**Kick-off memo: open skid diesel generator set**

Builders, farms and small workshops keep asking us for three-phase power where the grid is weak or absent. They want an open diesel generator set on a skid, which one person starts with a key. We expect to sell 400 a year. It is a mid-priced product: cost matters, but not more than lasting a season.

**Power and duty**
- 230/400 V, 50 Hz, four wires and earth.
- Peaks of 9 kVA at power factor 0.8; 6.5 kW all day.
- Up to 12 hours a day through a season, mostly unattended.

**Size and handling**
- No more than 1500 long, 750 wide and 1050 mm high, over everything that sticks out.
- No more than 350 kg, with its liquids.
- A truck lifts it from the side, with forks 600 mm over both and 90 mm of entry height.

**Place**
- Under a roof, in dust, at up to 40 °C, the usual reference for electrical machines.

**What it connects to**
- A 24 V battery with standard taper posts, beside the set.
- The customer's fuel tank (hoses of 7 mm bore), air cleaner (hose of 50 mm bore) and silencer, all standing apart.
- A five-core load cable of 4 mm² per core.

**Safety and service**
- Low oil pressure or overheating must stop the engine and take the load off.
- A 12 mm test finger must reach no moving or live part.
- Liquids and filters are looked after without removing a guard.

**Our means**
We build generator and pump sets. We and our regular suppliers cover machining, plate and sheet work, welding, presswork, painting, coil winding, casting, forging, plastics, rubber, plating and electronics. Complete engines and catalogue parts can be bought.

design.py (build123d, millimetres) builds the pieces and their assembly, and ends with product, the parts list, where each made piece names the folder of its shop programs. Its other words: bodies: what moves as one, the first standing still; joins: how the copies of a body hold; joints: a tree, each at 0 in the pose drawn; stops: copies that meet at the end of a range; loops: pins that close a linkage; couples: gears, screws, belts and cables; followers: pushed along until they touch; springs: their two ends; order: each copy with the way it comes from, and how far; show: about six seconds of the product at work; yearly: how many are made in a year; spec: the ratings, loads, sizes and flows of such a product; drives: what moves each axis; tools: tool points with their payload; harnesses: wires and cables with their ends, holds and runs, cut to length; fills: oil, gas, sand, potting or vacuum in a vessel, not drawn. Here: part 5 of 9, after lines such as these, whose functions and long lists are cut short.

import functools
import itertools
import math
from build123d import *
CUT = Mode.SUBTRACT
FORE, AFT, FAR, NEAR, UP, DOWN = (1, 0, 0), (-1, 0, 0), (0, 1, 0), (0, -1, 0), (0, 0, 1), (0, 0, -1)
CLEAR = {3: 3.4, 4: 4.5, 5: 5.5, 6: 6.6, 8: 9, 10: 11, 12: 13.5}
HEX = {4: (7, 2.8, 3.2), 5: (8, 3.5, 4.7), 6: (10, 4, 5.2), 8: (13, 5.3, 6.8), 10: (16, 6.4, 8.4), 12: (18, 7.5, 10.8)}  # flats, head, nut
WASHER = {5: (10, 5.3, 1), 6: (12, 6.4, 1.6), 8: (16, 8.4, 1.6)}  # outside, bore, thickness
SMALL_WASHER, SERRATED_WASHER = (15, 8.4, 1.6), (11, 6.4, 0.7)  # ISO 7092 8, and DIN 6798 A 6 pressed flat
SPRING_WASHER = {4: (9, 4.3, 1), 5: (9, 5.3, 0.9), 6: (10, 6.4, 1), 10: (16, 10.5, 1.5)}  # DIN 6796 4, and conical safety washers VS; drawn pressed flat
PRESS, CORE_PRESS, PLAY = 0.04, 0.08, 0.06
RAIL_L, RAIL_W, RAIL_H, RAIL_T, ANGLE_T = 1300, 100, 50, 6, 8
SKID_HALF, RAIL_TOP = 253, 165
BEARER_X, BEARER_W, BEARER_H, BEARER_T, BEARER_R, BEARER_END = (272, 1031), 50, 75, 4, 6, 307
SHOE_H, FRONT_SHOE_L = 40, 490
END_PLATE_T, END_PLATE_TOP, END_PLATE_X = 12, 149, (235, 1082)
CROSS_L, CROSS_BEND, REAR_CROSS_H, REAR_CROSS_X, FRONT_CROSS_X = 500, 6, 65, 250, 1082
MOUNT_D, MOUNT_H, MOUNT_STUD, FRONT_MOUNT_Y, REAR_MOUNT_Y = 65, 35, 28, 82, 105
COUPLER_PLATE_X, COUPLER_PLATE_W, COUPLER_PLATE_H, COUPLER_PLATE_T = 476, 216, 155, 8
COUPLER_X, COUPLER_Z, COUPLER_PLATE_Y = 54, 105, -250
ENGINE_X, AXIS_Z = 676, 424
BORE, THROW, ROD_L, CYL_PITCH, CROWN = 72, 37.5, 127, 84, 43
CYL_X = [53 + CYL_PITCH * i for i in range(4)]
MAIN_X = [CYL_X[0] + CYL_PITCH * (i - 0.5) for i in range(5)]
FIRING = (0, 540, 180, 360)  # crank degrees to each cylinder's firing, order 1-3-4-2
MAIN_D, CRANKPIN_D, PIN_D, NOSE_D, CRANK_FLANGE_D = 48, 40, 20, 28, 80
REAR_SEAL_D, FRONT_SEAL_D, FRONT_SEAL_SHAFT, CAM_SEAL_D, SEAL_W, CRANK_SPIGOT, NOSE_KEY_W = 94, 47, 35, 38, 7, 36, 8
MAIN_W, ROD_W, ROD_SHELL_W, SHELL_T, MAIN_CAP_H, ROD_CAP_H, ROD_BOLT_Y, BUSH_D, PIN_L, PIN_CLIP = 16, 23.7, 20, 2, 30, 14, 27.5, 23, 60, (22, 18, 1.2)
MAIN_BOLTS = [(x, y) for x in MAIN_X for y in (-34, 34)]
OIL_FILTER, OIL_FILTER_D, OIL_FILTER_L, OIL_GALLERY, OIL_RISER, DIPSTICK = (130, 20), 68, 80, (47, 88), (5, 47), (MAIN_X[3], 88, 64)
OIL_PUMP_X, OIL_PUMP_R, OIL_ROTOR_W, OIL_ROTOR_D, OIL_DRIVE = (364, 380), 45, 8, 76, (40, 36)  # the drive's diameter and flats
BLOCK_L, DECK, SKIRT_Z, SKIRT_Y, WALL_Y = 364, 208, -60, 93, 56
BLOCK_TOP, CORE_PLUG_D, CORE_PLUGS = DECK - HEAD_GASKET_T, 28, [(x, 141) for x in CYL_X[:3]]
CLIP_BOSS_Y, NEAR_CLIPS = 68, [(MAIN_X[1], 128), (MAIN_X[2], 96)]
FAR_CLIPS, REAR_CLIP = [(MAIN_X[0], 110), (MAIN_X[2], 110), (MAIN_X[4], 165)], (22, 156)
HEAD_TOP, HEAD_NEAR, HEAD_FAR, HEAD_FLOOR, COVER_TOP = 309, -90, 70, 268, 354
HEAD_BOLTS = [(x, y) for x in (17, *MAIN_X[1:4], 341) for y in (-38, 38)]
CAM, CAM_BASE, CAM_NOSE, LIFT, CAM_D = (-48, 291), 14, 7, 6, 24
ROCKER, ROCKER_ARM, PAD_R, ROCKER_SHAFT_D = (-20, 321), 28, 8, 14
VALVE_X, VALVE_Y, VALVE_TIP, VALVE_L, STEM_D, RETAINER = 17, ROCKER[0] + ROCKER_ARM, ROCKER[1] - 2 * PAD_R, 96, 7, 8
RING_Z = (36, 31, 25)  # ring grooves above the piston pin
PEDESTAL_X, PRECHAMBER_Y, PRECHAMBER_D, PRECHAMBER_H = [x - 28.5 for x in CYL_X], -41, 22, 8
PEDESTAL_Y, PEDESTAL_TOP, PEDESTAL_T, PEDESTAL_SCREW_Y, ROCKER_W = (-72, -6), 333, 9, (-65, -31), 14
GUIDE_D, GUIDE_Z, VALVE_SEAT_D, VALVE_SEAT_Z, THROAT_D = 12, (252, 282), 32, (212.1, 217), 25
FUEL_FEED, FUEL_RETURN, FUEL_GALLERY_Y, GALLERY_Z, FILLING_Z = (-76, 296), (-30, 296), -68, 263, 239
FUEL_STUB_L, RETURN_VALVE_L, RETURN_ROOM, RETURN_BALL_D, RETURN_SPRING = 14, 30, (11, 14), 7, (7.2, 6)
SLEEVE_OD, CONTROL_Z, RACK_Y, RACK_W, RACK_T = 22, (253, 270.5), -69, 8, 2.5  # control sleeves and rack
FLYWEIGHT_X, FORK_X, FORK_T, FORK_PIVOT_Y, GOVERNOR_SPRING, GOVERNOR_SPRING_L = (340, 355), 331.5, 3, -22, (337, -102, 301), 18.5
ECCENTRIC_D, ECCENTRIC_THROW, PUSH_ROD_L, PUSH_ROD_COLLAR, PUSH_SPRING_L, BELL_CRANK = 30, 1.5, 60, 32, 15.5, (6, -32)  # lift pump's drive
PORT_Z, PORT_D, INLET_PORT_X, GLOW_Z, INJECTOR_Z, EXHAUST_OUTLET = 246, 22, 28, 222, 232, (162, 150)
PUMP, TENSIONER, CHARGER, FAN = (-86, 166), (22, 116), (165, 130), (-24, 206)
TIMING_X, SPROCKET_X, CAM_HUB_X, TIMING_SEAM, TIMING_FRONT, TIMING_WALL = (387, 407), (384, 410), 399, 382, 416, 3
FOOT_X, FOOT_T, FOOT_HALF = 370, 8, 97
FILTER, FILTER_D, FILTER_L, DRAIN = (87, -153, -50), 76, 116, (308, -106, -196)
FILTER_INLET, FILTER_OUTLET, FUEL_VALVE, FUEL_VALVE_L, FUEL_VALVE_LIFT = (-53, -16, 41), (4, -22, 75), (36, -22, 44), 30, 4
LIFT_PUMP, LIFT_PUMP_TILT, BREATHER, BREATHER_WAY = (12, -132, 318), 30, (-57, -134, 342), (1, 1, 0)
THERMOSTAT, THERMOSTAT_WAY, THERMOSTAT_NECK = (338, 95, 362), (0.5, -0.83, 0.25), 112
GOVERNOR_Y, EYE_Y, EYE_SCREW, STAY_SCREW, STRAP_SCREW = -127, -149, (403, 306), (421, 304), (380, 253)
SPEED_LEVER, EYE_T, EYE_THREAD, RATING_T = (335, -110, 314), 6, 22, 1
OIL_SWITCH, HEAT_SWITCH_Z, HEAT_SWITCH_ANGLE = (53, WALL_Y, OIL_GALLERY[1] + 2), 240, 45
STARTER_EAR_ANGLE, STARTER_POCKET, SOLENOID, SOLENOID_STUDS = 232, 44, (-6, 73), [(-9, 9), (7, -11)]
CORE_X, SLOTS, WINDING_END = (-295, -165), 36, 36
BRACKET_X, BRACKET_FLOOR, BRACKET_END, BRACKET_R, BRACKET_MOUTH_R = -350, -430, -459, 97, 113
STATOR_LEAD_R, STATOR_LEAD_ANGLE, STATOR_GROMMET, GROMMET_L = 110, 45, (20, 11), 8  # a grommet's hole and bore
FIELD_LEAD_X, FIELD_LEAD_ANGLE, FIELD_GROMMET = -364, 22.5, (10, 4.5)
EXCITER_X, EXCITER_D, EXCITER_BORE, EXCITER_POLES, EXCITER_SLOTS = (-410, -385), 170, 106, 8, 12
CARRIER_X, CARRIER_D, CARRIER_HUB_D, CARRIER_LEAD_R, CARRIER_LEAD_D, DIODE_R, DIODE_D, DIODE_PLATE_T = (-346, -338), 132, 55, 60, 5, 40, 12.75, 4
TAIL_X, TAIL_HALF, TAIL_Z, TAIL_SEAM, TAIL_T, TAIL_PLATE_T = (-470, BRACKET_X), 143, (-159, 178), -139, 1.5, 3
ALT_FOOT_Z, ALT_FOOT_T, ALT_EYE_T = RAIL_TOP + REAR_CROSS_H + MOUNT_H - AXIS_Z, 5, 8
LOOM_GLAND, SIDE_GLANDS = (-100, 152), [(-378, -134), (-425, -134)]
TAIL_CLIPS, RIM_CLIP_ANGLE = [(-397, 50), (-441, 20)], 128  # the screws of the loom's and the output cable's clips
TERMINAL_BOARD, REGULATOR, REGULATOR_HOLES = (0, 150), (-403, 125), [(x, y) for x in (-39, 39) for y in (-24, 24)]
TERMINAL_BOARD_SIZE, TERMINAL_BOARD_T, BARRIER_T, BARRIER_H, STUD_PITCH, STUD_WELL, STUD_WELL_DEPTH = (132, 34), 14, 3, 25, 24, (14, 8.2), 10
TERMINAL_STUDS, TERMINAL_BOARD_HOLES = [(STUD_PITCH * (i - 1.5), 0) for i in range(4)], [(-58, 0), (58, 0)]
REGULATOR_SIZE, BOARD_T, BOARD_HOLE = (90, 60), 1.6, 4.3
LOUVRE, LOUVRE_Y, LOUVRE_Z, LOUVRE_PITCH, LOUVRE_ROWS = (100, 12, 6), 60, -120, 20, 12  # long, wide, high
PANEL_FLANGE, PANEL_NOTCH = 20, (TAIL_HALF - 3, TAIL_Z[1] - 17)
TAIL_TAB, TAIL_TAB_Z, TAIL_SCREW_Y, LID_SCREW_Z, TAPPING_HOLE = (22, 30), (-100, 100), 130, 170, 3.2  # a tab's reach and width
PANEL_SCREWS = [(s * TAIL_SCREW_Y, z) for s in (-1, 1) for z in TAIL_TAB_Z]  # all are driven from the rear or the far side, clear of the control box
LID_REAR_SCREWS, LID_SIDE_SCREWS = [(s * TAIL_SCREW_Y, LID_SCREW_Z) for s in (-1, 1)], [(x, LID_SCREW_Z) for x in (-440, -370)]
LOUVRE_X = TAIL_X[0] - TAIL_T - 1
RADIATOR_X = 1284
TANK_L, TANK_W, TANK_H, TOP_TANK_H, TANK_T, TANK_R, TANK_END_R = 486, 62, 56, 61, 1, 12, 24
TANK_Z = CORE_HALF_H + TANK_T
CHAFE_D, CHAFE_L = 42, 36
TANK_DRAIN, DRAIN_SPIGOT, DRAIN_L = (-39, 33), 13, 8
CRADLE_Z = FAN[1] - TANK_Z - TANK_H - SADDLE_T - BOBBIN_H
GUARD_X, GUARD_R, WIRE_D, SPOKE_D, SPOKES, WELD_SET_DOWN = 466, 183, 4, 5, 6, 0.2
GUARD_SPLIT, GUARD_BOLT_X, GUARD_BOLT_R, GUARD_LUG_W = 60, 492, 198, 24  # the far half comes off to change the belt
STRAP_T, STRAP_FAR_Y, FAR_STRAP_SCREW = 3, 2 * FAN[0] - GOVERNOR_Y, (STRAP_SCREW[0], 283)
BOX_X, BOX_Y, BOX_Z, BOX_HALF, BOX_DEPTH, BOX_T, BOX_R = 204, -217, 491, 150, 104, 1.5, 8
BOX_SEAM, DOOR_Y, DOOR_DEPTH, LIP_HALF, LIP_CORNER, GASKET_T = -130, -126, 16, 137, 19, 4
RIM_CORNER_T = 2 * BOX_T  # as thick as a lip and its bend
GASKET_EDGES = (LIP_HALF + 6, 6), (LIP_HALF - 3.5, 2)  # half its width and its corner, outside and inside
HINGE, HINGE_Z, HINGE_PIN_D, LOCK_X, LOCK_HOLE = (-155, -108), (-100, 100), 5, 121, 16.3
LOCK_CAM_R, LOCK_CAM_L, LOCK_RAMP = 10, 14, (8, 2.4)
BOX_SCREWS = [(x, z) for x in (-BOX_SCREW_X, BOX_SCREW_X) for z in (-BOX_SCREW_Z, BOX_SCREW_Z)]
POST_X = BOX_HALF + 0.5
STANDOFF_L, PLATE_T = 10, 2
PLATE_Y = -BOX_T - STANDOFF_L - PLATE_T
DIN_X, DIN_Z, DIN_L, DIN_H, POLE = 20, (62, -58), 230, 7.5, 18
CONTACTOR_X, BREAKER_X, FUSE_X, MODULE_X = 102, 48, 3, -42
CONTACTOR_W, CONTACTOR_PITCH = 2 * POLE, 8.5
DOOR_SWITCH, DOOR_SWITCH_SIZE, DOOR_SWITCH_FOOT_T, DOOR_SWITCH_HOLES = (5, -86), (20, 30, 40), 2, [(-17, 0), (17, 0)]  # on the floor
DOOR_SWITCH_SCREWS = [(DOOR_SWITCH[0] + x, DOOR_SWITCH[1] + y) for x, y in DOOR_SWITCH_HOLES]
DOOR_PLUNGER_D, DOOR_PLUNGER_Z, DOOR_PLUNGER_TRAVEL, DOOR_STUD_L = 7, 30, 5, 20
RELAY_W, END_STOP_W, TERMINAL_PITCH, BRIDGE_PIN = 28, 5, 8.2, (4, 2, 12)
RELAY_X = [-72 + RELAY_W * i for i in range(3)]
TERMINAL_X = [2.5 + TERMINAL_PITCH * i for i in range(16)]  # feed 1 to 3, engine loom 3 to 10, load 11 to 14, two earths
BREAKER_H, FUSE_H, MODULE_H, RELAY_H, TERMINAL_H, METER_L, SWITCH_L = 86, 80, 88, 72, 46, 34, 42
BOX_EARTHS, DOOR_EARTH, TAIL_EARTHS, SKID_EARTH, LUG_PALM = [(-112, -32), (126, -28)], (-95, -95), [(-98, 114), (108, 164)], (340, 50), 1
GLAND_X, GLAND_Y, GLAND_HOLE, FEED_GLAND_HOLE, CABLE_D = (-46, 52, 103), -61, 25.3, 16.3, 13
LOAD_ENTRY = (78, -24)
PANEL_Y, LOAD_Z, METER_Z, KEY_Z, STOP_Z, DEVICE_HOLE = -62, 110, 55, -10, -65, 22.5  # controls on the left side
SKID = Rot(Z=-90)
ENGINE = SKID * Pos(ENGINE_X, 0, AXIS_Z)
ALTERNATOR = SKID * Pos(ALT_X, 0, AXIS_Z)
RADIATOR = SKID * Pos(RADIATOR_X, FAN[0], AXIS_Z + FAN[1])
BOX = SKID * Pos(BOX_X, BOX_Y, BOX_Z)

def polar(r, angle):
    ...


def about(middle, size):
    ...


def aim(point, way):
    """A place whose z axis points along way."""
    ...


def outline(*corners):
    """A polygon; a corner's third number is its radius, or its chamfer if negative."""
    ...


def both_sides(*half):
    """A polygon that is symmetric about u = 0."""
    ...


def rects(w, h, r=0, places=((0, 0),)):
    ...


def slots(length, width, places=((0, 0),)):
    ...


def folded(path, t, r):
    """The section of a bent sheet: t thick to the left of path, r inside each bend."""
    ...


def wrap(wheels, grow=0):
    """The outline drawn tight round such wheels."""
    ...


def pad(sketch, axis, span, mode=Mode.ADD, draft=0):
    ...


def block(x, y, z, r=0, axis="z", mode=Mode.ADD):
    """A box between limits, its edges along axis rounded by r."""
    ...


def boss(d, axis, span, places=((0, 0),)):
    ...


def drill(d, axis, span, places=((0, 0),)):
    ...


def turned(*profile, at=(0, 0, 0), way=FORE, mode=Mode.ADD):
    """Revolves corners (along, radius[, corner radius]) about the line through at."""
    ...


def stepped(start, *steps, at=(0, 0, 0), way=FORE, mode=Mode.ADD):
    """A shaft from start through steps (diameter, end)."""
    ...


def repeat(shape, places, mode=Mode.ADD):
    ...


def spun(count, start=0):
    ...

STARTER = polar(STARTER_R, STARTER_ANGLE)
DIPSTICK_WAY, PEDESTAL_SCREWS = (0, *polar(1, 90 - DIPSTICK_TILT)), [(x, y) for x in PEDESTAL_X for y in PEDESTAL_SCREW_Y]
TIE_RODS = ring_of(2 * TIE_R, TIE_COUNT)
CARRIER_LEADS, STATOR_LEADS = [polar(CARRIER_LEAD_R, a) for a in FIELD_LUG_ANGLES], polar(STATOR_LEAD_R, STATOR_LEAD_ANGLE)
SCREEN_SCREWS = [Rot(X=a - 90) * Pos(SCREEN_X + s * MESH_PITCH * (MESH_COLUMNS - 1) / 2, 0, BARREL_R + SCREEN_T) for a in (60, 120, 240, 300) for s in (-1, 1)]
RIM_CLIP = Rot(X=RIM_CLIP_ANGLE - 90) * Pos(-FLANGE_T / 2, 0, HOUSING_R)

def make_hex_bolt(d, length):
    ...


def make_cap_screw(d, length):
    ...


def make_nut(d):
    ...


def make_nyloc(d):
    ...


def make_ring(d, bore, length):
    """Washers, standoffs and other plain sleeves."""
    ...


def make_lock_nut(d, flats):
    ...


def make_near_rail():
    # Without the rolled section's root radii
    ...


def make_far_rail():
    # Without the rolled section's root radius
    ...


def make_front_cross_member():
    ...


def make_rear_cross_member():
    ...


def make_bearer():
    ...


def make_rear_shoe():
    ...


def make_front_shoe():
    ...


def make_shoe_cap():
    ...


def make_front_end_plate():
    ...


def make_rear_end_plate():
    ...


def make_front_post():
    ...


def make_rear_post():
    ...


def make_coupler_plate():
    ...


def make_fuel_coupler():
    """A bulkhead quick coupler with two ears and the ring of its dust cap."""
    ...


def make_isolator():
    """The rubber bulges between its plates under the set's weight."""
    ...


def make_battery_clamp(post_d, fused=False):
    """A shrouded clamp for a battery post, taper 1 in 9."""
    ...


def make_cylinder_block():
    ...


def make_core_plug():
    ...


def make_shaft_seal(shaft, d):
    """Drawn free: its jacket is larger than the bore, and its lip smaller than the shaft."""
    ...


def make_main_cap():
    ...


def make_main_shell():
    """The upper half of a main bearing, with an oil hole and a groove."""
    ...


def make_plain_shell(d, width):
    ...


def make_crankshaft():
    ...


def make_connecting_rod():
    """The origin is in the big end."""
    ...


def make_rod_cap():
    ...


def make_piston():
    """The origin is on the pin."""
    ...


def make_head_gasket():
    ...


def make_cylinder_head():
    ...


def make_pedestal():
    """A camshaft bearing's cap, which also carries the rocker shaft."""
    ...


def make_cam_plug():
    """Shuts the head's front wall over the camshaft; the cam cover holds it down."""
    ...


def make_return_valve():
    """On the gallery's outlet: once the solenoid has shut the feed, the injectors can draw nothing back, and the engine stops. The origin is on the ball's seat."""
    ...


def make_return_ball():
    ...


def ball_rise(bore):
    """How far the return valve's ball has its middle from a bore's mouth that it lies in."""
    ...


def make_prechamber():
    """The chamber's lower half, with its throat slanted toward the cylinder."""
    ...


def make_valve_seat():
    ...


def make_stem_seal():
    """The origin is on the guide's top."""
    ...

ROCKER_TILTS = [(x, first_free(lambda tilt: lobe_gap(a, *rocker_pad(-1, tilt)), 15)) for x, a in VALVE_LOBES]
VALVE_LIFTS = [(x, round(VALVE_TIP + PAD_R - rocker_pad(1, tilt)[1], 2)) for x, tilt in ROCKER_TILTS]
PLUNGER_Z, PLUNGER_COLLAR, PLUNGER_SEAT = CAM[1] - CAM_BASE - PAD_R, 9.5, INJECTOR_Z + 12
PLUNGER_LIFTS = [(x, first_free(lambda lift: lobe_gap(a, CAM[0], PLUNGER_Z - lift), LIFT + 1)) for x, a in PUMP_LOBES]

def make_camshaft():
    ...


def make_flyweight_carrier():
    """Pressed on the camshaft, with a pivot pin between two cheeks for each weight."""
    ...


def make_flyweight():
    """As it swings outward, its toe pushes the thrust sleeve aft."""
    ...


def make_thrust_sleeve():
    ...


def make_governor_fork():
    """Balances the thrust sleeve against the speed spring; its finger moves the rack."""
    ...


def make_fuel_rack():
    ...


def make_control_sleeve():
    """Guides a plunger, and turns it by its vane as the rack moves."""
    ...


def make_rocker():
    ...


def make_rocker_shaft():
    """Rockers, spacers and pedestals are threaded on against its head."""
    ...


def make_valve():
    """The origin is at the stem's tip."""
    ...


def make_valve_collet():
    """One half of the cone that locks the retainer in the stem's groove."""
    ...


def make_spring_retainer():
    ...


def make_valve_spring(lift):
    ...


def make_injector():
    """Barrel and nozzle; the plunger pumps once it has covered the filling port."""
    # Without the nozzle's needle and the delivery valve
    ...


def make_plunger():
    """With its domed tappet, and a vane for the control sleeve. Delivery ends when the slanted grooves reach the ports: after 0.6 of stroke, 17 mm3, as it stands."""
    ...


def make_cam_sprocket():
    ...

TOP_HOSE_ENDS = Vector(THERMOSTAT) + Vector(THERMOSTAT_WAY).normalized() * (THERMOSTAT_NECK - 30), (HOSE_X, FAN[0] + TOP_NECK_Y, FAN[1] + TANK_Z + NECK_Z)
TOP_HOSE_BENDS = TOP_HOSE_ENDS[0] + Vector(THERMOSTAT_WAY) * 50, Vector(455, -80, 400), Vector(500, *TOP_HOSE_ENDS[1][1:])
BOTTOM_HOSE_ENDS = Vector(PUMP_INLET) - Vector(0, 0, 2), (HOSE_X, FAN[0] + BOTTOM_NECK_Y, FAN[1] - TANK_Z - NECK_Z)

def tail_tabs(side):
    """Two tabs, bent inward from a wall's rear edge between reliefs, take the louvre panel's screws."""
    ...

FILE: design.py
def make_tail_side():
    with BuildPart() as p:
        block(TAIL_X, (TAIL_HALF - TAIL_T, TAIL_HALF), (TAIL_SEAM, TAIL_Z[1]))
        tail_tabs(1)
        drill(TAPPING_HOLE, "y", (0, TAIL_HALF), LID_SIDE_SCREWS)
        drill(CLEAR[4], "y", (0, TAIL_HALF), [(REGULATOR[0] + x, REGULATOR[1] + z) for x, z in REGULATOR_HOLES])
    return p.part


TERMINAL_SCREWS = [(TERMINAL_BOARD[0] + y, TERMINAL_BOARD[1] + z) for y, z in TERMINAL_BOARD_HOLES]


def make_tail_plate():
    half, span = TAIL_HALF - TAIL_T, (BRACKET_X - TAIL_PLATE_T, BRACKET_X)
    with BuildPart() as p:
        pad(both_sides((half, TAIL_Z[0] + TAIL_T, 2), (half, TAIL_Z[1])), "x", span)
        drill(196, "x", span)
        pad(wrap([((0, 0), STATOR_GROMMET[0] / 2 + 4), (STATOR_LEADS, STATOR_GROMMET[0] / 2 + 4)]), "x", span, CUT)
        drill(CLEAR[8], "x", span, TIE_RODS)
        drill(GLAND_HOLE, "x", span, [LOOM_GLAND])
        drill(CLEAR[5], "x", span, TERMINAL_SCREWS)
        drill(CLEAR[6], "x", span, TAIL_EARTHS)
    return p.part


def plain_panel():
    half = TAIL_HALF + TAIL_T
    with BuildPart() as p:
        pad(folded([(PANEL_FLANGE, half), (0, half), (0, -half), (PANEL_FLANGE, -half)], TAIL_T, 1), "z", (TAIL_Z[0], PANEL_NOTCH[1]))
        block((0, TAIL_T), about(0, 2 * PANEL_NOTCH[0]), (0, TAIL_Z[1]))
        drill(CLEAR[4], "x", (0, TAIL_T), PANEL_SCREWS)
        drill(TAPPING_HOLE, "x", (0, TAIL_T), LID_REAR_SCREWS)
    return p.part


def make_louvre_panel():
    """The origin is on the axis, in its outer face."""
    long, wide, high = LOUVRE
    louvres = [(s * LOUVRE_Y, LOUVRE_Z + LOUVRE_PITCH * i) for i in range(LOUVRE_ROWS) for s in (-1, 1)]
    with BuildPart() as hood:
        pad(outline((0, -wide / 2), (-high, -wide / 2), (0, wide / 2)), "y", about(0, long))
        pad(outline((0, -long / 2), (0, long / 2), (-high, long / 2 - high), (-high, high - long / 2)), "z", about(0, wide), Mode.INTERSECT)
    with BuildPart() as p:
        add(plain_panel())
        repeat(hood.part, [Pos(0, y, z) for y, z in louvres])
        repeat(hood.part, [Pos(TAIL_T, y, z) for y, z in louvres], CUT)
    return p.part


def make_tail_lid():
    half, top, drop = TAIL_HALF + TAIL_T, TAIL_Z[1] + TAIL_T + 1, TAIL_Z[1] - 15
    back, front = LOUVRE_X - TAIL_T, TAIL_X[1] + TAIL_T + 1
    with BuildPart() as p:
        pad(folded([(half, drop), (half, top), (-half, top), (-half, drop)], TAIL_T, 1), "x", (back + TAIL_T + 1, front - TAIL_T - 1))
        pad(folded([(front, top - 10), (front, top), (back, top), (back, drop)], TAIL_T, 1), "y", about(0, 2 * TAIL_HALF - 4))
        drill(CLEAR[4], "y", (0, half), LID_SIDE_SCREWS)
        drill(CLEAR[4], "x", (back, LOUVRE_X), LID_REAR_SCREWS)
    return p.part


def make_terminal_board():
    """Four M5 studs, for the phases and the star point, between barriers; their heads lie in slots that keep them from turning, 6.5 clear of the plate."""
    with BuildPart() as p:
        pad(rects(*TERMINAL_BOARD_SIZE), "x", (-TERMINAL_BOARD_T, 0))
        pad(rects(BARRIER_T, TERMINAL_BOARD_SIZE[1], places=[(STUD_PITCH * i, 0) for i in range(-2, 3)]), "x", (-BARRIER_H, -TERMINAL_BOARD_T))
        drill(CLEAR[5], "x", (-TERMINAL_BOARD_T, 0), TERMINAL_STUDS + TERMINAL_BOARD_HOLES)
        pad(slots(*STUD_WELL, TERMINAL_STUDS), "x", (-STUD_WELL_DEPTH, 0), CUT)
    return p.part


def make_regulator_board():
    with BuildPart() as p:
        pad(rects(*REGULATOR_SIZE), "z", (0, BOARD_T))
        drill(BOARD_HOLE, "z", (0, BOARD_T), REGULATOR_HOLES)
    return p.part


# Control box

def make_box_wall():
    h = BOX_HALF
    with BuildPart() as p:
        pad(folded([(-BOX_SEAM, h), (-h, h), (-h, BOX_SEAM)], BOX_T, BOX_R - BOX_T), "y", (-BOX_DEPTH, 0))
        drill(DEVICE_HOLE, "x", (-h, 0), [(PANEL_Y, z) for z in (LOAD_Z, KEY_Z, STOP_Z)])  # 22 mm devices
        pad(rects(45.3, 45.3, places=[(PANEL_Y, METER_Z)]), "x", (-h, 0), CUT)  # 48 mm meter
    return p.part


def make_box_floor():
    h = BOX_HALF
    with BuildPart() as p:
        pad(folded([(-h, BOX_SEAM), (-h, -h), (h, -h), (h, h), (-BOX_SEAM, h)], BOX_T, BOX_R - BOX_T), "y", (-BOX_DEPTH, 0))
        drill(GLAND_HOLE, "z", (-h, BOX_SEAM), [(x, GLAND_Y) for x in GLAND_X[1:]] + [LOAD_ENTRY])  # M25 glands
        drill(FEED_GLAND_HOLE, "z", (-h, BOX_SEAM), [(GLAND_X[0], GLAND_Y)])  # M16 gland
        drill(CLEAR[6], "z", (-h, BOX_SEAM), BOX_EARTHS)
        drill(CLEAR[4], "z", (-h, BOX_SEAM), DOOR_SWITCH_SCREWS)
    return p.part


def box_inside():
    return rects(2 * (BOX_HALF - BOX_T), 2 * (BOX_HALF - BOX_T), BOX_R - BOX_T)


def make_box_back():
    with BuildPart() as p:
        pad(box_inside(), "y", (-BOX_T, 0))
        drill(CLEAR[6], "y", (-BOX_T, 0), BOX_SCREWS)
    return p.part


LIP_Y = DOOR_Y + BOX_T + GASKET_T - 1.3


def make_box_rim():
    """The front frame; lips bent out of its window press on the door's gasket."""
    root = LIP_HALF + RIM_CORNER_T
    with BuildPart() as lip:
        pad(folded([(root + 1, BOX_T - BOX_DEPTH), (LIP_HALF, BOX_T - BOX_DEPTH), (LIP_HALF, LIP_Y)], BOX_T, BOX_T), "z", about(0, 2 * (LIP_HALF - LIP_CORNER)))
    with BuildPart() as p:
        pad(box_inside() - rects(2 * root, 2 * root, 2 * RIM_CORNER_T), "y", (-BOX_DEPTH, BOX_T - BOX_DEPTH))
        repeat(lip.part, [Rot(Y=90 * i) for i in range(4)])
    return p.part


def make_rim_corner():
    """Fills the window's corner, and is welded tight to it and to two lips, so that the gasket is pressed all round."""
    end = LIP_HALF - LIP_CORNER
    with BuildPart() as p:
        pad(folded([(end, LIP_HALF), (LIP_HALF, LIP_HALF), (LIP_HALF, end)], RIM_CORNER_T, RIM_CORNER_T), "y", (LIP_Y, BOX_T - BOX_DEPTH))
    return p.part


def door_form(inset):
    with BuildPart() as p:
        pad(rects(2 * (BOX_HALF - inset), 2 * (BOX_HALF - inset), 10 - inset), "y", (inset, DOOR_DEPTH))
        fillet(p.edges().group_by(Axis.Y)[0], 3 + BOX_T - inset)
    return p.part


def make_door():
    """The origin is in the middle of its face."""
    with BuildPart() as p:
        add(door_form(0))
        add(door_form(BOX_T), mode=CUT)
        drill(LOCK_HOLE, "y", (0, BOX_T), [(LOCK_X, 0)])
    return p.part


def make_door_gasket():
    with BuildPart() as p:
        for (half, r), mode in zip(GASKET_EDGES, (Mode.ADD, CUT)):
            pad(rects(2 * half, 2 * half, r), "y", (0, GASKET_T), mode)
    return p.part


def make_hinge_knuckle():
    """Two on the box for each leaf on the door; the origin is on the axis."""
    with BuildPart() as p:
        boss(10, "z", about(0, 12))
        block((0, -BOX_HALF - HINGE[0]), (3, 20), about(0, 12))
        drill(HINGE_PIN_D, "z", about(0, 12))
    return p.part


def make_hinge_pin():
    with BuildPart() as p:
        boss(HINGE_PIN_D, "z", about(0, 40))
    return p.part


def make_hinge_leaf():
    with BuildPart() as p:
        boss(9.8, "z", about(0, 15.8))
        block((0, -BOX_HALF - HINGE[0]), (-12, 0), about(0, 15.8))
        drill(HINGE_PIN_D + 0.1, "z", about(0, 16))
    return p.part


def make_lock_body():
    with BuildPart() as p:
        pad(rects(34, 34, 3), "y", (-6, 0))
        chamfer(p.edges().group_by(Axis.Y)[0], 1.5)
        boss(16, "y", (0, 23))
        stepped(-6, (14, 2), (12.1, 23), way=FAR, mode=CUT)
    return p.part


LOCK_CAM_Y, LOCK_CAM_T = BOX_T - BOX_DEPTH - DOOR_Y, 4


def make_lock_barrel():
    with BuildPart() as p:
        stepped(-5, (5, 0), (13.6, 1.9), (12, LOCK_CAM_Y), way=FAR)
        block(about(0, 11), (-5, 0), about(0, 2))
        pad(rects(8, 8), "y", (LOCK_CAM_Y, LOCK_CAM_Y + LOCK_CAM_T - 0.3))
        drill(5, "y", (LOCK_CAM_Y - 8, LOCK_CAM_Y + LOCK_CAM_T))
    return p.part


def make_lock_cam():
    """Its ramps draw the door onto the gasket."""
    run, rise = LOCK_RAMP
    with BuildPart() as p:
        pad(slots(LOCK_CAM_L + 2 * LOCK_CAM_R, 2 * LOCK_CAM_R, [(LOCK_CAM_L / 2, 0)]) - rects(8.2, 8.2), "z", (-LOCK_CAM_T, 0))
        for s in (-1, 1):
            pad(outline((s * LOCK_CAM_R, -rise), (s * LOCK_CAM_R, 0), (s * (LOCK_CAM_R - run), 0)), "x", (-LOCK_CAM_R, LOCK_CAM_L + LOCK_CAM_R), CUT)
    return p.part


def make_mounting_plate():
    with BuildPart() as p:
        pad(rects(2 * LIP_HALF - 2, 244, 4), "y", (0, PLATE_T))
        drill(CLEAR[6], "y", (0, PLATE_T), BOX_SCREWS)
        drill(CLEAR[4], "y", (0, PLATE_T), DIN_SCREWS)
    return p.part


DIN_SCREWS = [(DIN_X + x, z) for x in (-100, 100) for z in DIN_Z]


def make_din_rail():
    """Hat rail 35 x 7.5; y = 0 on the lips' front."""
    with BuildPart() as p:
        pad(outline((0, 17.5), (1, 17.5), (1, 13.5), (DIN_H, 13.5), (DIN_H, -13.5), (1, -13.5), (1, -17.5), (0, -17.5),
                    (0, -12.5), (DIN_H - 1, -12.5), (DIN_H - 1, 12.5), (0, 12.5)), "x", about(0, DIN_L))
        pad(slots(15, 5.3, [(25 * i, 0) for i in range(-4, 5)]), "y", (0, DIN_H), CUT)
    return p.part


def din_device(width, high, shoulder, nose, nose_high=45):
    """A modular housing with a DIN foot; y = 0 on the rail's lips."""
    half = [(0, 17.6), (1.2, 17.6), (1.2, 16.5), (4, 17.6), (4, high / 2), (-shoulder, high / 2), (-shoulder, nose_high / 2), (-nose, nose_high / 2)]
    pad(outline(*half, *[(y, -z) for y, z in reversed(half)]), "x", about(0, width))


def make_breaker():
    poles = [POLE * (i - 1.5) for i in range(4)]
    with BuildPart() as p:
        din_device(4 * POLE, BREAKER_H, 44, 66)
        drill(7, "y", (-44, -38), [(x, z) for x in poles for z in (-33, 33)])
        drill(14.2, "x", about(0, 64.2), [(-62, 0)])
    return p.part


def make_breaker_handle():
    """Up, as the breaker stays closed until a fault trips it."""
    with BuildPart() as p:
        boss(14, "x", about(0, 64))
        pad(Rot(Z=-30) * rects(16, 5, 1, [(-8, 0)]), "x", about(0, 64))
    return p.part


def make_contactor():
    """Behind the breaker, it puts the load on and takes it off."""
    with BuildPart() as p:
        din_device(CONTACTOR_W, BREAKER_H, 44, 60)
        drill(6, "y", (-44, -38), [(CONTACTOR_PITCH * (i - 1.5), z) for i in range(4) for z in (-33, 33)])
    return p.part


def make_door_switch():
    """Its contact is closed while the door holds the plunger in. The origin is under its middle."""
    wide, deep, high = DOOR_SWITCH_SIZE
    nose = -deep / 2 - 12
    with BuildPart() as p:
        pad(rects(wide, deep, 2), "z", (0, high))
        pad(wrap([(place, 7) for place in DOOR_SWITCH_HOLES]), "z", (0, DOOR_SWITCH_FOOT_T))
        boss(12, "y", (nose, 0), [(0, DOOR_PLUNGER_Z)])
        drill(DOOR_PLUNGER_D + 0.1, "y", (nose, 2), [(0, DOOR_PLUNGER_Z)])
        drill(CLEAR[4], "z", (0, DOOR_SWITCH_FOOT_T), DOOR_SWITCH_HOLES)
    return p.part


def make_door_plunger():
    with BuildPart() as p:
        reach, r = DOOR_SWITCH[1] - DOOR_Y - BOX_T, DOOR_PLUNGER_D / 2
        turned((0, 0), (0, r), (reach, r, 2), (reach, 0), way=NEAR)
    return p.part


def make_fuse_holder():
    with BuildPart() as p:
        din_device(POLE, FUSE_H, 44, 62)
    return p.part


def make_protection_relay():
    with BuildPart() as p:
        din_device(4 * POLE, MODULE_H, 44, 60)
    return p.part


def make_relay():
    with BuildPart() as p:
        din_device(RELAY_W, RELAY_H, 26, 62, 30)
    return p.part


def make_terminal():
    with BuildPart() as p:
        din_device(TERMINAL_PITCH - 0.2, TERMINAL_H, 30, 40, 26)
        drill(4.5, "y", (-40, -32), [(0, -8), (0, 8)])
        pad(rects(*BRIDGE_PIN[:2]), "y", (-40, BRIDGE_PIN[2] - 40), CUT)
    return p.part


def make_terminal_bridge():
    """Plugged into three terminals; y = 0 on their fronts."""
    wide, thick, long = BRIDGE_PIN
    with BuildPart() as p:
        pad(rects(3 * TERMINAL_PITCH - 1, 5, 1), "y", (-4, 0))
        pad(rects(wide, thick, places=[(i * TERMINAL_PITCH, 0) for i in (-1, 0, 1)]), "y", (0, long))
    return p.part


def make_end_stop():
    with BuildPart() as p:
        din_device(END_STOP_W, TERMINAL_H, 20, 28, 26)
    return p.part


def make_hour_meter():
    with BuildPart() as p:
        pad(rects(48, 48, 2), "z", (0, 5))
        pad(rects(45, 45), "z", (-METER_L, 0))
        pad(both_sides((23.2, -BOX_T), (22, -12)), "y", about(0, 12))  # panel catches
        pad(rects(30, 9), "z", (4, 5), CUT)
    return p.part


def make_switch_body():
    """A 22 mm device with its contact block."""
    with BuildPart() as p:
        stepped(-SWITCH_L, (21, -14), (22, 0), (29, 8), way=UP)
        drill(14.1, "z", (-10, 8))
    return p.part


def make_start_key():
    with BuildPart() as p:
        boss(14, "z", (-10, 9))
        block(about(0, 20), about(0, 2.5), (8, 28), 5, "y")
    return p.part


def make_load_knob():
    with BuildPart() as p:
        stepped(-10, (14, 8), (24, 12), way=UP)
        block(about(0, 24), about(0, 6), (10, 24), 2, "y")
    return p.part


def make_stop_button():
    with BuildPart() as p:
        turned((-5, 0), (-5, 7), (14, 7), (16, 20), (24, 20, 5), (26, 0), way=UP)
    return p.part


def on_face(frame, axis, at, places, way):
    """Places on the face across axis, their z along way."""
    return [frame * aim({"x": (at, u, v), "y": (u, at, v), "z": (u, v, at)}[axis], way) for u, v in places]


def at_each(piece, places):
    return [place * piece for place in places]


def stacked(places, *heights):
    """The places on top of what lies on them."""
    return [place * Pos(0, 0, sum(heights)) for place in places]


def seat(frame, at, out, loop):
    """A clip's place on a face: the way out of the face, and the side of the screw on which its loop lies."""
    return frame * Plane(origin=at, x_dir=Vector(loop).cross(Vector(out)), z_dir=out).location


MOUNTS = [(x, s * y, RAIL_TOP + h, t) for x, y, h, t in ((FRONT_CROSS_X, FRONT_MOUNT_Y, RAIL_H, FOOT_T), (REAR_CROSS_X, REAR_MOUNT_Y, REAR_CROSS_H, ALT_FOOT_T)) for s in (-1, 1)]
BATTERY_PALM, GLOW_LUGS = 2, (2, 2, 2, 1)  # a battery lug's thickness; how many lugs lie on each glow plug
FOOT_FACES, FOOT_LUGS = [SKID * Pos(x, y, z + MOUNT_H + t) for x, y, z, t in MOUNTS], (BATTERY_PALM, 0, 0, LUG_PALM + SPRING_WASHER[10][2])  # two nuts lock each other, and clamp an earth lug between them
LONG_PALM = 3
COUPLERS = [SKID * Pos(COUPLER_PLATE_X + s * COUPLER_X, COUPLER_PLATE_Y, RAIL_TOP + COUPLER_Z) for s in (-1, 1)]
PLUS_CLAMP, MINUS_CLAMP = SKID * Pos(445, -180, RAIL_TOP) * Rot(Z=90), SKID * Pos(395, -184, RAIL_TOP) * Rot(Z=90)
CRANKPINS = [(x, THROW * (1 if firing % 360 == 0 else -1)) for x, firing in zip(CYL_X, FIRING)]
STARTER_AT, FAN_AT = ENGINE * Pos(0, *STARTER), ENGINE * Pos(0, *FAN)
GUARD_HALVES = [FAN_AT * Pos(x, 0, 0) * turn for x, turn in zip((0, WELD_SET_DOWN), spun(2, GUARD_SPLIT))]  # the near half is welded to the cage, the far half lies on it
GUARD_SPOKES = [Pos(0, 0, STRAP_T + SPOKE_D / 2), *spun(SPOKES)[1:SPOKES // 2], Pos(0, 0, STRAP_T + SPOKE_D / 2) * Rot(X=180)]
GUARD = [half * Plane.YZ.offset(GUARD_X).location for half in GUARD_HALVES]
GUARD_STRAPS = [ENGINE * Pos(x + shift, y, z) for (x, z), shift, y in ((STRAP_SCREW, 0, GOVERNOR_Y - STRAP_T), (FAR_STRAP_SCREW, WELD_SET_DOWN, STRAP_FAR_Y))]
GUARD_LUGS = [half * Pos(GUARD_BOLT_X, s * GUARD_BOLT_R, 0) * Rot(Z=90 - 90 * s) for half in GUARD_HALVES for s in (1, -1)]
CAM_AT, FILTER_AT, LIFT_PUMP_AT = ENGINE * Pos(0, *CAM), ENGINE * Pos(*FILTER), ENGINE * Pos(*LIFT_PUMP)
OIL_FILTER_AT, FUEL_VALVE_AT = ENGINE * aim((OIL_FILTER[0], SKIRT_Y + 4, OIL_FILTER[1]), NEAR), FILTER_AT * Pos(*FUEL_VALVE)
DIAPHRAGM_AT, BREATHER_AT = LIFT_PUMP_AT * Rot(Y=LIFT_PUMP_TILT), ENGINE * aim(BREATHER, BREATHER_WAY)
PUSH_ROD_AT = CAM_AT * Pos(LIFT_PUMP[0], -ECCENTRIC_D / 2 - ECCENTRIC_THROW, 0)
VALVES_AT, VALVE_AXES = [ENGINE * Pos(x, VALVE_Y, VALVE_TIP - lift) for x, lift in VALVE_LIFTS], [(x, VALVE_Y) for x, _ in VALVE_LIFTS]
SHUT_VALVES = [x for x, lift in VALVE_LIFTS if lift == 0]
OPEN_VALVES = [(x, lift) for x, lift in VALVE_LIFTS if lift > 0]
FILLER = RADIATOR * Pos(0, 0, TANK_Z + TOP_TANK_H)
TANK_DRAIN_AT = RADIATOR * aim((-TANK_W / 2, -TANK_DRAIN[0], -TANK_Z - TANK_DRAIN[1]), AFT)
CRADLE = SKID * Pos(RADIATOR_X, FAN[0], AXIS_Z + CRADLE_Z)
CHAFE_AT = ENGINE * aim(TOP_HOSE_BENDS[0], TOP_HOSE_BENDS[1] - TOP_HOSE_BENDS[0]) * Pos(0, 0, 7 + CHAFE_L / 2)
HOSE_CLIPS = [ENGINE * aim(end, way) * Pos(0, 0, 12) * Rot(Z=turn) for end, way, turn in (
    (TOP_HOSE_ENDS[0], THERMOSTAT_WAY, 180), (TOP_HOSE_ENDS[1], AFT, 270), (BOTTOM_HOSE_ENDS[0], DOWN, 90), (BOTTOM_HOSE_ENDS[1], AFT, 0))]
GLANDS = [*[(place, BOX_T) for place in on_face(BOX, "z", -BOX_HALF, [(x, GLAND_Y) for x in GLAND_X], DOWN)],
          (on_face(ALTERNATOR, "x", BRACKET_X, [LOOM_GLAND], FORE)[0], TAIL_PLATE_T),
          *[(place, TAIL_T) for place in on_face(ALTERNATOR, "y", -TAIL_HALF, SIDE_GLANDS, NEAR)],
          (on_face(BOX, "z", -BOX_HALF, [LOAD_ENTRY], DOWN)[0], BOX_T)]
POLES_AT, EXCITER_POLES_AT = ([ALTERNATOR * Pos(sum(span) / 2, 0, 0) * turn for turn in spun(count)] for span, count in ((CORE_X, 4), (EXCITER_X, EXCITER_POLES)))
REGULATOR_POSTS = [(REGULATOR[0] + x, REGULATOR[1] + z) for x, z in REGULATOR_HOLES]
REGULATOR_Y = TAIL_HALF - TAIL_T - 16
TAIL_SCREWS = [*on_face(ALTERNATOR, "x", LOUVRE_X, PANEL_SCREWS, AFT), *on_face(ALTERNATOR, "x", LOUVRE_X - TAIL_T, LID_REAR_SCREWS, AFT),
               *on_face(ALTERNATOR, "y", TAIL_HALF + TAIL_T, LID_SIDE_SCREWS, FAR)]
TERMINALS_AT = ALTERNATOR * Pos(BRACKET_X - TAIL_PLATE_T, *TERMINAL_BOARD)
DOOR = BOX * Pos(0, DOOR_Y, 0)
UPPER_RAIL, LOWER_RAIL = (BOX * Pos(0, PLATE_Y - DIN_H, z) for z in DIN_Z)
END_STOPS = [rail * Pos(x + s * (width + END_STOP_W) / 2, 0, 0) for rail, x, width, s in (
    (UPPER_RAIL, MODULE_X, 4 * POLE, -1), (UPPER_RAIL, CONTACTOR_X, CONTACTOR_W, 1), (LOWER_RAIL, RELAY_X[0], RELAY_W, -1), (LOWER_RAIL, TERMINAL_X[-1], TERMINAL_PITCH, 1))]
LOAD_AT, METER_AT, KEY_AT, STOP_AT = on_face(BOX, "x", -BOX_HALF, [(PANEL_Y, z) for z in (LOAD_Z, METER_Z, KEY_Z, STOP_Z)], AFT)
DOOR_SWITCH_AT = BOX * Pos(*DOOR_SWITCH, BOX_T - BOX_HALF)
# On each stud the winding's lug and the outgoing one lie palm to palm on the first nut. The sensing leads and the star link lie on the second, under a nut of their own.
# Every lug is clamped through a plain washer and a conical spring washer.
STUD_FACES, CLAMP_WASHERS = on_face(TERMINALS_AT, "x", -TERMINAL_BOARD_T, TERMINAL_STUDS, AFT), WASHER[5][2] + SPRING_WASHER[5][2]
MAIN_LUGS = WASHER[5][2] + HEX[5][2]
UPPER_LUGS = MAIN_LUGS + 2 * LUG_PALM + CLAMP_WASHERS + HEX[5][2]
STUD_CLAMPS = stacked(STUD_FACES, MAIN_LUGS, 2 * LUG_PALM) + stacked(STUD_FACES[2:3], UPPER_LUGS, LUG_PALM) + stacked(STUD_FACES[3:], UPPER_LUGS, 2 * LUG_PALM)
GROMMETS = [ALTERNATOR * aim((BRACKET_X, *STATOR_LEADS), AFT), ALTERNATOR * Rot(X=FIELD_LEAD_ANGLE - 90) * Pos(FIELD_LEAD_X, 0, BRACKET_R - 0.7)]
PLATE_FACE = CARRIER_X[0] - DIODE_PLATE_T
SOLENOID_AT, CHARGER_AT, LEVER_AT = STARTER_AT * Pos(0, *SOLENOID), ENGINE * Pos(0, *CHARGER), ENGINE * Pos(*SPEED_LEVER)
HEAT_SWITCH_AT = ENGINE * aim((*THERMOSTAT[:2], HEAT_SWITCH_Z), polar(1, HEAT_SWITCH_ANGLE)) * Pos(0, 0, 21)
RETURN_VALVE_AT, RETURN_SPRING_Z = ENGINE * aim((-FUEL_STUB_L, *FUEL_RETURN), AFT), ball_rise(4.8) + ball_rise(RETURN_SPRING[1])
LOOM_CLIPS = [seat(ENGINE, (0, *REAR_CLIP), AFT, UP), *[seat(ENGINE, (x, CLIP_BOSS_Y, z), FAR, UP) for x, z in FAR_CLIPS[:2]]]
BRANCH_CLIP_AT, FUEL_CLIP_AT = (seat(ENGINE, (x, -CLIP_BOSS_Y, z), NEAR, loop) for (x, z), loop in zip(NEAR_CLIPS, (UP, FORE)))
WIRE_CLIPS = [FUEL_CLIP_AT, seat(ENGINE, (FAR_CLIPS[2][0], CLIP_BOSS_Y, FAR_CLIPS[2][1]), FAR, UP)]
TAIL_CLIPS_AT = [seat(ALTERNATOR, (x, TAIL_T - TAIL_HALF, z), FAR, FORE) for x, z in TAIL_CLIPS]
CONDUIT_CLIPS = [ALTERNATOR * SCREEN_SCREWS[2] * Rot(Z=180), ALTERNATOR * RIM_CLIP]
SCREWED_CLIPS = [CONDUIT_CLIPS[1], *LOOM_CLIPS, BRANCH_CLIP_AT, *WIRE_CLIPS]
EARTHS = [*[(place, TAIL_PLATE_T) for place in on_face(ALTERNATOR, "x", BRACKET_X - TAIL_PLATE_T, TAIL_EARTHS, AFT)],
          *[(place, BOX_T) for place in on_face(BOX, "z", BOX_T - BOX_HALF, BOX_EARTHS, UP)],
          (SKID * Pos(SKID_EARTH[0], SKID_HALF - RAIL_W + SKID_EARTH[1], RAIL_TOP), ANGLE_T)]
DOOR_STUD = on_face(DOOR, "y", BOX_T, [DOOR_EARTH], FAR)[0]
EARTH_FACES = [*(place for place, _ in EARTHS), DOOR_STUD]  # one lug on each
EARTH_LUGS = SERRATED_WASHER[2] + HEX[6][2]
EARTH_CLAMPS = stacked(EARTH_FACES, EARTH_LUGS, LUG_PALM)  # a serrated spring washer bites into the lug

if __name__ == "__main__":
    assembly = Compound(children=[
        SKID * Pos(0, RAIL_W / 2 - SKID_HALF, RAIL_TOP) * make_near_rail(),  # Near rail-1
        SKID * Pos(0, SKID_HALF - RAIL_W, RAIL_TOP) * make_far_rail(),  # Far rail-1
        *at_each(make_bearer(), [SKID * Pos(x, -SKID_HALF, SHOE_H + BEARER_H / 2) for x in BEARER_X]),  # Bearer
        SKID * Pos(BEARER_X[0], BEARER_T - SKID_HALF, SHOE_H / 2) * make_rear_shoe(),  # Rear shoe-1
        SKID * Pos(BEARER_X[1], BEARER_T - FRONT_SHOE_L / 2, SHOE_H / 2) * make_front_shoe(),  # Front shoe-1

        *at_each(make_shoe_cap(), [SKID * Pos(x, -y, SHOE_H / 2) for x, y in zip(BEARER_X, (SKID_HALF, FRONT_SHOE_L / 2))]),  # Shoe cap
        SKID * Pos(END_PLATE_X[0], -SKID_HALF, END_PLATE_TOP) * make_rear_end_plate(),  # Rear end plate-1
        SKID * Pos(END_PLATE_X[1], -SKID_HALF, END_PLATE_TOP) * make_front_end_plate(),  # Front end plate-1
        SKID * Pos(REAR_CROSS_X, 0, RAIL_TOP + REAR_CROSS_H) * make_rear_cross_member(),  # Rear cross member-1
        SKID * Pos(FRONT_CROSS_X, 0, RAIL_TOP + RAIL_H) * make_front_cross_member(),  # Front cross member-1
        SKID * Pos(BOX_X - POST_X, BOX_Y, RAIL_TOP) * make_rear_post(),  # Rear post-1
        SKID * Pos(BOX_X + POST_X, BOX_Y, RAIL_TOP) * make_front_post(),  # Front post-1
        SKID * Pos(COUPLER_PLATE_X, COUPLER_PLATE_Y, RAIL_TOP) * make_coupler_plate(),  # Coupler plate-1
        *at_each(make_fuel_coupler(), COUPLERS),  # Fuel coupler
        *at_each(make_lock_nut(16, 22), [place * aim((0, COUPLER_PLATE_T, 0), FAR) for place in COUPLERS]),  # Coupler nut
        *at_each(make_isolator(), [SKID * Pos(x, y, z) for x, y, z, _ in MOUNTS]),  # Isolator
        *at_each(make_nyloc(10), [SKID * aim((x, y, z - RAIL_T), DOWN) for x, y, z, _ in MOUNTS]),  # Skid nut
        *at_each(make_nut(10), FOOT_FACES + [place * Pos(0, 0, HEX[10][2] + lug) for place, lug in zip(FOOT_FACES, FOOT_LUGS)]),  # Foot nut
        FOOT_FACES[3] * Pos(0, 0, HEX[10][2] + LUG_PALM) * make_ring(*SPRING_WASHER[10]),  # Bond spring washer-1
        PLUS_CLAMP * make_battery_clamp(19.5, fused=True),  # Plus clamp-1
        MINUS_CLAMP * make_battery_clamp(17.9),  # Minus clamp-1

        ENGINE * make_cylinder_block(),  # Cylinder block-1
        *at_each(make_core_plug(), on_face(ENGINE, "y", -WALL_Y, CORE_PLUGS, NEAR) + on_face(ENGINE, "y", WALL_Y, CORE_PLUGS, FAR)),  # Core plug
        *at_each(make_main_cap(), [ENGINE * Pos(x, 0, 0) for x in MAIN_X]),  # Main cap
        *at_each(make_cap_screw(10, 50), on_face(ENGINE, "z", -MAIN_CAP_H, MAIN_BOLTS, DOWN)),  # Main bolt
        *at_each(make_main_shell(), [ENGINE * Pos(x, 0, 0) for x in MAIN_X]),  # Main shell
        *at_each(make_plain_shell(MAIN_D, MAIN_W), [ENGINE * Pos(x, 0, 0) * Rot(X=180) for x in MAIN_X]),  # Main cap shell
        ENGINE * aim((-8, 0, 0), FORE) * make_shaft_seal(CRANK_FLANGE_D, REAR_SEAL_D),  # Rear crank seal-1
        ENGINE * aim((OIL_PUMP_X[1], 0, 0), AFT) * make_shaft_seal(FRONT_SEAL_SHAFT, FRONT_SEAL_D),  # Front crank seal-1
        ENGINE * make_crankshaft(),  # Crankshaft-1
        *at_each(make_connecting_rod(), [ENGINE * Pos(x, 0, z) for x, z in CRANKPINS]),  # Connecting rod
        *at_each(make_rod_cap(), [ENGINE * Pos(x, 0, z) for x, z in CRANKPINS]),  # Rod cap
        *at_each(make_cap_screw(8, 30), [ENGINE * aim((x, s * ROD_BOLT_Y, z - ROD_CAP_H), DOWN) for x, z in CRANKPINS for s in (-1, 1)]),  # Rod bolt
        *at_each(make_plain_shell(CRANKPIN_D, ROD_SHELL_W), [ENGINE * Pos(x, 0, z) for x, z in CRANKPINS]),  # Rod shell
        *at_each(make_plain_shell(CRANKPIN_D, ROD_SHELL_W), [ENGINE * Pos(x, 0, z) * Rot(X=180) for x, z in CRANKPINS]),  # Rod cap shell
        *at_each(make_ring(BUSH_D, PIN_D + PLAY, 22), [ENGINE * aim((x - 11, 0, z + ROD_L), FORE) for x, z in CRANKPINS]),  # Rod bush
        *at_each(make_piston(), [ENGINE * Pos(x, 0, z + ROD_L) for x, z in CRANKPINS]),  # Piston
        *at_each(make_ring(PIN_D, 11, PIN_L), [ENGINE * aim((x - PIN_L / 2, 0, z + ROD_L), FORE) for x, z in CRANKPINS]),  # Piston pin
        *at_each(make_ring(*PIN_CLIP), [ENGINE * aim((x + s * PIN_L / 2, 0, z + ROD_L), (s, 0, 0)) for x, z in CRANKPINS for s in (-1, 1)]),  # Pin retainer
        *at_each(make_ring(BORE - PLAY, BORE - 6, 2), [ENGINE * Pos(x, 0, z + ROD_L + h) for x, z in CRANKPINS for h in RING_Z]),  # Piston ring
        ENGINE * make_head_gasket(),  # Head gasket-1
        ENGINE * make_cylinder_head(),  # Cylinder head-1
        *at_each(make_pedestal(), [ENGINE * Pos(x, 0, 0) for x in PEDESTAL_X]),  # Pedestal
        *at_each(make_cap_screw(5, 50), on_face(ENGINE, "z", PEDESTAL_TOP, PEDESTAL_SCREWS, UP)),  # Pedestal screw
        ENGINE * make_cam_plug(),  # Cam plug-1
        RETURN_VALVE_AT * make_return_valve(),  # Return valve-1
        RETURN_VALVE_AT * Pos(0, 0, ball_rise(4.8)) * make_return_ball(),  # Return ball-1
        RETURN_VALVE_AT * Pos(0, 0, RETURN_SPRING_Z) * make_ring(*RETURN_SPRING, RETURN_ROOM[1] - RETURN_SPRING_Z),  # Return spring-1
        *at_each(make_prechamber(), [ENGINE * Pos(x, PRECHAMBER_Y, DECK) for x in CYL_X]),  # Prechamber
        *at_each(make_valve_seat(), on_face(ENGINE, "z", VALVE_SEAT_Z[0], VALVE_AXES, UP)),  # Valve seat
        *at_each(make_ring(GUIDE_D, STEM_D + PLAY, GUIDE_Z[1] - GUIDE_Z[0]), on_face(ENGINE, "z", GUIDE_Z[0], VALVE_AXES, UP)),  # Valve guide
        *at_each(make_stem_seal(), on_face(ENGINE, "z", GUIDE_Z[1], VALVE_AXES, UP)),  # Stem seal
        *at_each(make_cap_screw(10, 80), on_face(ENGINE, "z", HEAD_FLOOR - 11, HEAD_BOLTS, UP)),  # Head bolt
        CAM_AT * make_camshaft(),  # Camshaft-1
        CAM_AT * aim((BLOCK_L + TIMING_WALL + SEAL_W, 0, 0), AFT) * make_shaft_seal(CAM_D, CAM_SEAL_D),  # Cam seal-1
        CAM_AT * make_cam_sprocket(),  # Cam sprocket-1
        CAM_AT * aim((CAM_HUB_X, 0, 0), FORE) * make_ring(28, 10.5, 3),  # Cam washer-1
        CAM_AT * aim((CAM_HUB_X + 3, 0, 0), FORE) * make_hex_bolt(10, 25),  # Cam bolt-1
        CAM_AT * make_flyweight_carrier(),  # Flyweight carrier-1
        *at_each(make_flyweight(), [CAM_AT * turn for turn in spun(4)]),  # Flyweight
        CAM_AT * make_thrust_sleeve(),  # Thrust sleeve-1
        ENGINE * make_governor_fork(),  # Governor fork-1
        ENGINE * aim(GOVERNOR_SPRING, FORE) * make_ring(8, 6, GOVERNOR_SPRING_L),  # Governor spring-1
        ENGINE * Pos(0, 0, CONTROL_Z[1]) * make_fuel_rack(),  # Fuel rack-1
        *at_each(make_control_sleeve(), [ENGINE * Pos(x, CAM[0], 0) for x in CYL_X]),  # Control sleeve
        ENGINE * Pos(0, *ROCKER) * make_rocker_shaft(),  # Rocker shaft-1
        *at_each(make_ring(18, ROCKER_SHAFT_D + PLAY, 2 * VALVE_X - ROCKER_W), [ENGINE * aim((x - VALVE_X + ROCKER_W / 2, *ROCKER), FORE) for x in CYL_X]),  # Rocker spacer
        *at_each(make_ring(18, ROCKER_SHAFT_D + PLAY, CYL_PITCH - 2 * VALVE_X - ROCKER_W - PEDESTAL_T), [ENGINE * aim((x - PEDESTAL_T / 2, *ROCKER), AFT) for x in PEDESTAL_X[1:]]),  # Pedestal spacer
        *at_each(make_rocker(), [ENGINE * Pos(x, *ROCKER) * Rot(X=-tilt) for x, tilt in ROCKER_TILTS]),  # Rocker
        *at_each(make_valve(), VALVES_AT),  # Valve
        *at_each(make_spring_retainer(), VALVES_AT),  # Spring retainer
        *at_each(make_valve_collet(), [place * Rot(Z=a) for place in VALVES_AT for a in (0, 180)]),  # Valve collet
        *at_each(make_valve_spring(0), [ENGINE * Pos(x, VALVE_Y, HEAD_FLOOR) for x in SHUT_VALVES]),  # Valve spring
        ENGINE * Pos(OPEN_VALVES[0][0], VALVE_Y, HEAD_FLOOR) * make_valve_spring(OPEN_VALVES[0][1]),  # Open exhaust spring-1
        ENGINE * Pos(OPEN_VALVES[1][0], VALVE_Y, HEAD_FLOOR) * make_valve_spring(OPEN_VALVES[1][1]),  # Open inlet spring-1
        *at_each(make_injector(), [ENGINE * Pos(x, CAM[0], INJECTOR_Z) for x in CYL_X]),  # Injector
        *at_each(make_plunger(), [ENGINE * Pos(x, CAM[0], PLUNGER_Z - lift) for x, lift in PLUNGER_LIFTS]),  # Plunger
